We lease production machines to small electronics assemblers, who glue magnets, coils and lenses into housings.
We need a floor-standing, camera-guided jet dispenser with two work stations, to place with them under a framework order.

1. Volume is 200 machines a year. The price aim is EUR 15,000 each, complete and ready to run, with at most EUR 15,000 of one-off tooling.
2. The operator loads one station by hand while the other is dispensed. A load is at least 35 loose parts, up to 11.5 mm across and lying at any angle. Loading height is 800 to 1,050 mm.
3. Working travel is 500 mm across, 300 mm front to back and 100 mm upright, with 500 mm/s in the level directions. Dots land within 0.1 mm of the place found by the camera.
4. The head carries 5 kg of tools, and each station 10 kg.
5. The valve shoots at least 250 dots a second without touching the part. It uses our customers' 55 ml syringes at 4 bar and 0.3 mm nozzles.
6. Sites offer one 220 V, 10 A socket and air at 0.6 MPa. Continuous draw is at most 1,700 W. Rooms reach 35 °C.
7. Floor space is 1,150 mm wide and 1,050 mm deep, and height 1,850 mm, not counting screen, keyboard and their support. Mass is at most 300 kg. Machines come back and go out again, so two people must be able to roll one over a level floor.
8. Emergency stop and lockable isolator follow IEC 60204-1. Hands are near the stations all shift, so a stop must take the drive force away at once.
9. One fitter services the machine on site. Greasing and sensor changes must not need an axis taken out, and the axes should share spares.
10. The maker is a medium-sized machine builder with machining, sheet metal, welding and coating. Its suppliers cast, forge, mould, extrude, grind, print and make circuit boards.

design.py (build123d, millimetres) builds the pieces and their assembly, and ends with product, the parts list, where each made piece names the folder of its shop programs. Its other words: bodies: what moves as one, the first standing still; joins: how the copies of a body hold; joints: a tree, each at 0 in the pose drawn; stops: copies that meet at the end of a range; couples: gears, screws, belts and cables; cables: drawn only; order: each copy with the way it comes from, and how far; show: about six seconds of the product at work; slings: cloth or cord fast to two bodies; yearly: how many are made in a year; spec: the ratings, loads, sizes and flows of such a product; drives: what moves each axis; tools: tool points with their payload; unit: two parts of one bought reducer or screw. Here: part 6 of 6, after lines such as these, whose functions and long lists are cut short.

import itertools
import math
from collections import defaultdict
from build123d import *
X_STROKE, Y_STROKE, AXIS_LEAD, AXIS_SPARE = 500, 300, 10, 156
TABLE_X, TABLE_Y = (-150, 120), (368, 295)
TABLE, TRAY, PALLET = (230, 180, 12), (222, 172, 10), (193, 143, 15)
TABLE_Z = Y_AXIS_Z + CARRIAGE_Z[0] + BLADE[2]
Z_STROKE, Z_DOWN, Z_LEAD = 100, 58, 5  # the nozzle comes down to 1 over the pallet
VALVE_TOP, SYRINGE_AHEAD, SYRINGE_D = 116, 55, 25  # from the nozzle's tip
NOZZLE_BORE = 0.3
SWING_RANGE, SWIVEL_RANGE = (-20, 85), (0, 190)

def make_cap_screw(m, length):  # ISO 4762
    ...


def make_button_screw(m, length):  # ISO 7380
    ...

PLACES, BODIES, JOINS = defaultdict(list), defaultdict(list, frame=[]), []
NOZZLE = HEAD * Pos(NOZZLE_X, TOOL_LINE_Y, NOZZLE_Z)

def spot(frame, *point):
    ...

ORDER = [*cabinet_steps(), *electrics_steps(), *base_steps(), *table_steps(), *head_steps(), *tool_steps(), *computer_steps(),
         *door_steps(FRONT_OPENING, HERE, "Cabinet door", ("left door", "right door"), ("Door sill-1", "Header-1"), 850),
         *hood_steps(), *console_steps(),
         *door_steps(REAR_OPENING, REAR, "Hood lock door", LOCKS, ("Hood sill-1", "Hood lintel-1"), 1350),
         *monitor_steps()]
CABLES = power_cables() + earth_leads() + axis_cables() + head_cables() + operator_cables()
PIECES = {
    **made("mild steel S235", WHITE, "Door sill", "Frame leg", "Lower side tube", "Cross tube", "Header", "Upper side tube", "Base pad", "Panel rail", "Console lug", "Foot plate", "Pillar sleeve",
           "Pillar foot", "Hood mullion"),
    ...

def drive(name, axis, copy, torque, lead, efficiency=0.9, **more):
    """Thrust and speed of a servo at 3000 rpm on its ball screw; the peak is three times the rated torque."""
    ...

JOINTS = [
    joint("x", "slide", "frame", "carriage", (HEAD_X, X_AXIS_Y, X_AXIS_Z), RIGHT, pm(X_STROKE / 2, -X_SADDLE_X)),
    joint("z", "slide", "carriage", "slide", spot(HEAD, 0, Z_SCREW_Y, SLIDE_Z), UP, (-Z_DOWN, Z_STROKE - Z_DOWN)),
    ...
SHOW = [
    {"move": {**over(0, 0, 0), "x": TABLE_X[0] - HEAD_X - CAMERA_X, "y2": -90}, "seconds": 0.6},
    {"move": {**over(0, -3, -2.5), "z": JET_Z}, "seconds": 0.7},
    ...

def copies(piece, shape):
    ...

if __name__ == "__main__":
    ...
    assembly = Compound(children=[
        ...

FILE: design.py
        *copies("Button screw M4x12", make_button_screw(4, 12)),  # Button screw M4x12
        *copies("Button screw M5x10", make_button_screw(5, 10)),  # Button screw M5x10
        *copies("Button screw M5x10, thread lock", make_button_screw(5, 10)),  # Button screw M5x10, thread lock
        *copies("Button screw M5x16", make_button_screw(5, 16)),  # Button screw M5x16
        *copies("Cap screw M3x10", make_cap_screw(3, 10)),  # Cap screw M3x10
        *copies("Cap screw M3x12", make_cap_screw(3, 12)),  # Cap screw M3x12
        *copies("Cap screw M3x16", make_cap_screw(3, 16)),  # Cap screw M3x16
        *copies("Cap screw M4x12", make_cap_screw(4, 12)),  # Cap screw M4x12
        *copies("Cap screw M4x16", make_cap_screw(4, 16)),  # Cap screw M4x16
        *copies("Cap screw M4x25", make_cap_screw(4, 25)),  # Cap screw M4x25
        *copies("Cap screw M4x25, thread lock", make_cap_screw(4, 25)),  # Cap screw M4x25, thread lock
        *copies("Cap screw M5x12, thread lock", make_cap_screw(5, 12)),  # Cap screw M5x12, thread lock
        *copies("Cap screw M5x16", make_cap_screw(5, 16)),  # Cap screw M5x16
        *copies("Cap screw M5x20", make_cap_screw(5, 20)),  # Cap screw M5x20
        *copies("Cap screw M5x25, thread lock", make_cap_screw(5, 25)),  # Cap screw M5x25, thread lock
        *copies("Cap screw M5x30", make_cap_screw(5, 30)),  # Cap screw M5x30
        *copies("Cap screw M5x50", make_cap_screw(5, 50)),  # Cap screw M5x50
        *copies("Cap screw M6x20", make_cap_screw(6, 20)),  # Cap screw M6x20
        *copies("Cap screw M6x30", make_cap_screw(6, 30)),  # Cap screw M6x30
        *copies("Cap screw M8x35", make_cap_screw(8, 35)),  # Cap screw M8x35
        *copies("Cap screw M10x20", make_cap_screw(10, 20)),  # Cap screw M10x20
    ])

product = {
    "name": "Two-station vision dispensing gantry robot",
    "yearly": 200,
    "pieces": PIECES,
    "bodies": dict(BODIES),
    "joins": JOINS,
    "joints": JOINTS,
    "stops": [*[{"joint": "arm swing", "at": end, "between": ["Monitor arm-1", "Arm bracket-1"]} for end in SWING_RANGE],
              *[{"joint": "monitor swivel", "at": end, "between": ["Swivel block-1", "Stop pin-1"]} for end in SWIVEL_RANGE]],
    "couples": [
        {"follows": "x screw", "drive": "x", "ratio": -360 / AXIS_LEAD, "between": ["X ball screw-1", "X ball nut-1"], "unit": True},
        {"follows": "y1 screw", "drive": "y1", "ratio": -360 / AXIS_LEAD, "between": ["Y ball screw-1", "Y ball nut-1"], "unit": True},
        {"follows": "y2 screw", "drive": "y2", "ratio": -360 / AXIS_LEAD, "between": ["Y ball screw-2", "Y ball nut-2"], "unit": True},
        {"follows": "z screw", "drive": "z", "ratio": -360 / Z_LEAD, "between": ["Z ball screw-1", "Z ball nut-1"], "unit": True},
        {"follows": "z motor", "drive": "z screw", "between": ["Pulley-1", "Plain pulley-1"], "belt": "Z belt-1"},
    ],
    "drives": [drive("x", "X", 1, 1.27, AXIS_LEAD), drive("y1", "Y", 1, 0.64, AXIS_LEAD), drive("y2", "Y", 2, 0.64, AXIS_LEAD), drive("z", "Z", 1, 0.32, Z_LEAD, 0.85, brake=True)],
    "tools": [{"on": "Jet valve fluid block-1", "at": spot(NOZZLE, 0, 0, 0), "payload_kg": 5},
              *[{"on": f"Tray-{k + 1}", "at": [TABLE_X[k], TABLE_Y[k], TABLE_Z + TABLE[2] + TRAY[2]], "payload_kg": 10} for k in range(2)]],
    "slings": [["Cable chain-1", "frame", "carriage"]],
    # Rails
    #   220 V AC, 10 A: plug, gland, lockable isolator, C10 breaker, filter, terminal block; it feeds computer (1.2 A), monitor (0.1 A) and the 24 V supply (0.8 A).
    #   All its terminals are finger-proof (IP2X), and those of the panel lie behind its guard.
    #   Earth, 1.5 mm2: from the cord straight to the terminal block, and from there to panel, cabinet, both its doors, console, hood and base plate, whose bare spacers earth the deck.
    #   Bridge, head and monitor are earthed through their own power cables.
    #   220 V AC for the drives, 5 A, 12 A at peak: from the terminal block through the contactor, which the safety relay holds in.
    #   24 V DC, 6.5 A: from the current-limited supply to safety relay (0.15 A), nozzle heater controller (1 A) and, over its 2.6 A resettable fuse, the interface board (1.5 A),
    #   whose stop loop also feeds the contactor's coil (0.25 A).
    #   5 V DC, 0.9 A a port: the computer's USB, for camera and keyboard.
    # Motors and encoders: each has an orange or black 4 x 0.75 mm2 power cable and a shielded encoder cable from its drive (2.8 A, 9 A peak); each drive has a control cable from the motion card.
    #   Y1, Y2 (1.6 A, 4.8 A peak): drives 1 and 2, up through the base plate. X (2.8 A, 8.4 A peak): drive 3, up behind the right post. Z (1.1 A, 3.3 A peak): drive 4, through the chain.
    # Brake of Z (0.3 A), jet valve's solenoid (0.2 A), coaxial light (0.2 A): a MOSFET output of the interface board each, fed over a contact of the safety relay.
    # Nozzle heater: its controller, through duct and chain.
    # Sensors: two limits and home on Y1, Y2 and X, two limits on Z; each has its own three-core lead to a socket of the interface board, which passes it on to the motion card.
    # Start and purge buttons, the pressure meter and the safety relay's state: a lead each to the interface board. Fan (0.16 A) and hood lamp (0.33 A): its two unswitched terminals.
    # Emergency stop: two channels, by the yellow cable, to the safety relay. Two of its contacts open both STO inputs of every drive, by a yellow cable each, so the torque ends at once;
    #   the third drops contactor, brake and valve. The contactor's mirror contact lies in the reset button's loop, so a welded contactor bars the reset.
    # Air, 0.6 MPa: from the air set through the chain to the valve, and over the console's regulator and meter to the syringe.
    "cables": CABLES,
    "order": ORDER,
    "show": SHOW,
    "spec": {"grams": 250000,
             "volts": 220, "watts": 1700,
             "flows": [{"of": "adhesive", "bar": 4, "in": spot(NOZZLE, 0, -SYRINGE_AHEAD, 16), "out": spot(NOZZLE, 0, 0, 1), "bore": NOZZLE_BORE}]},
}
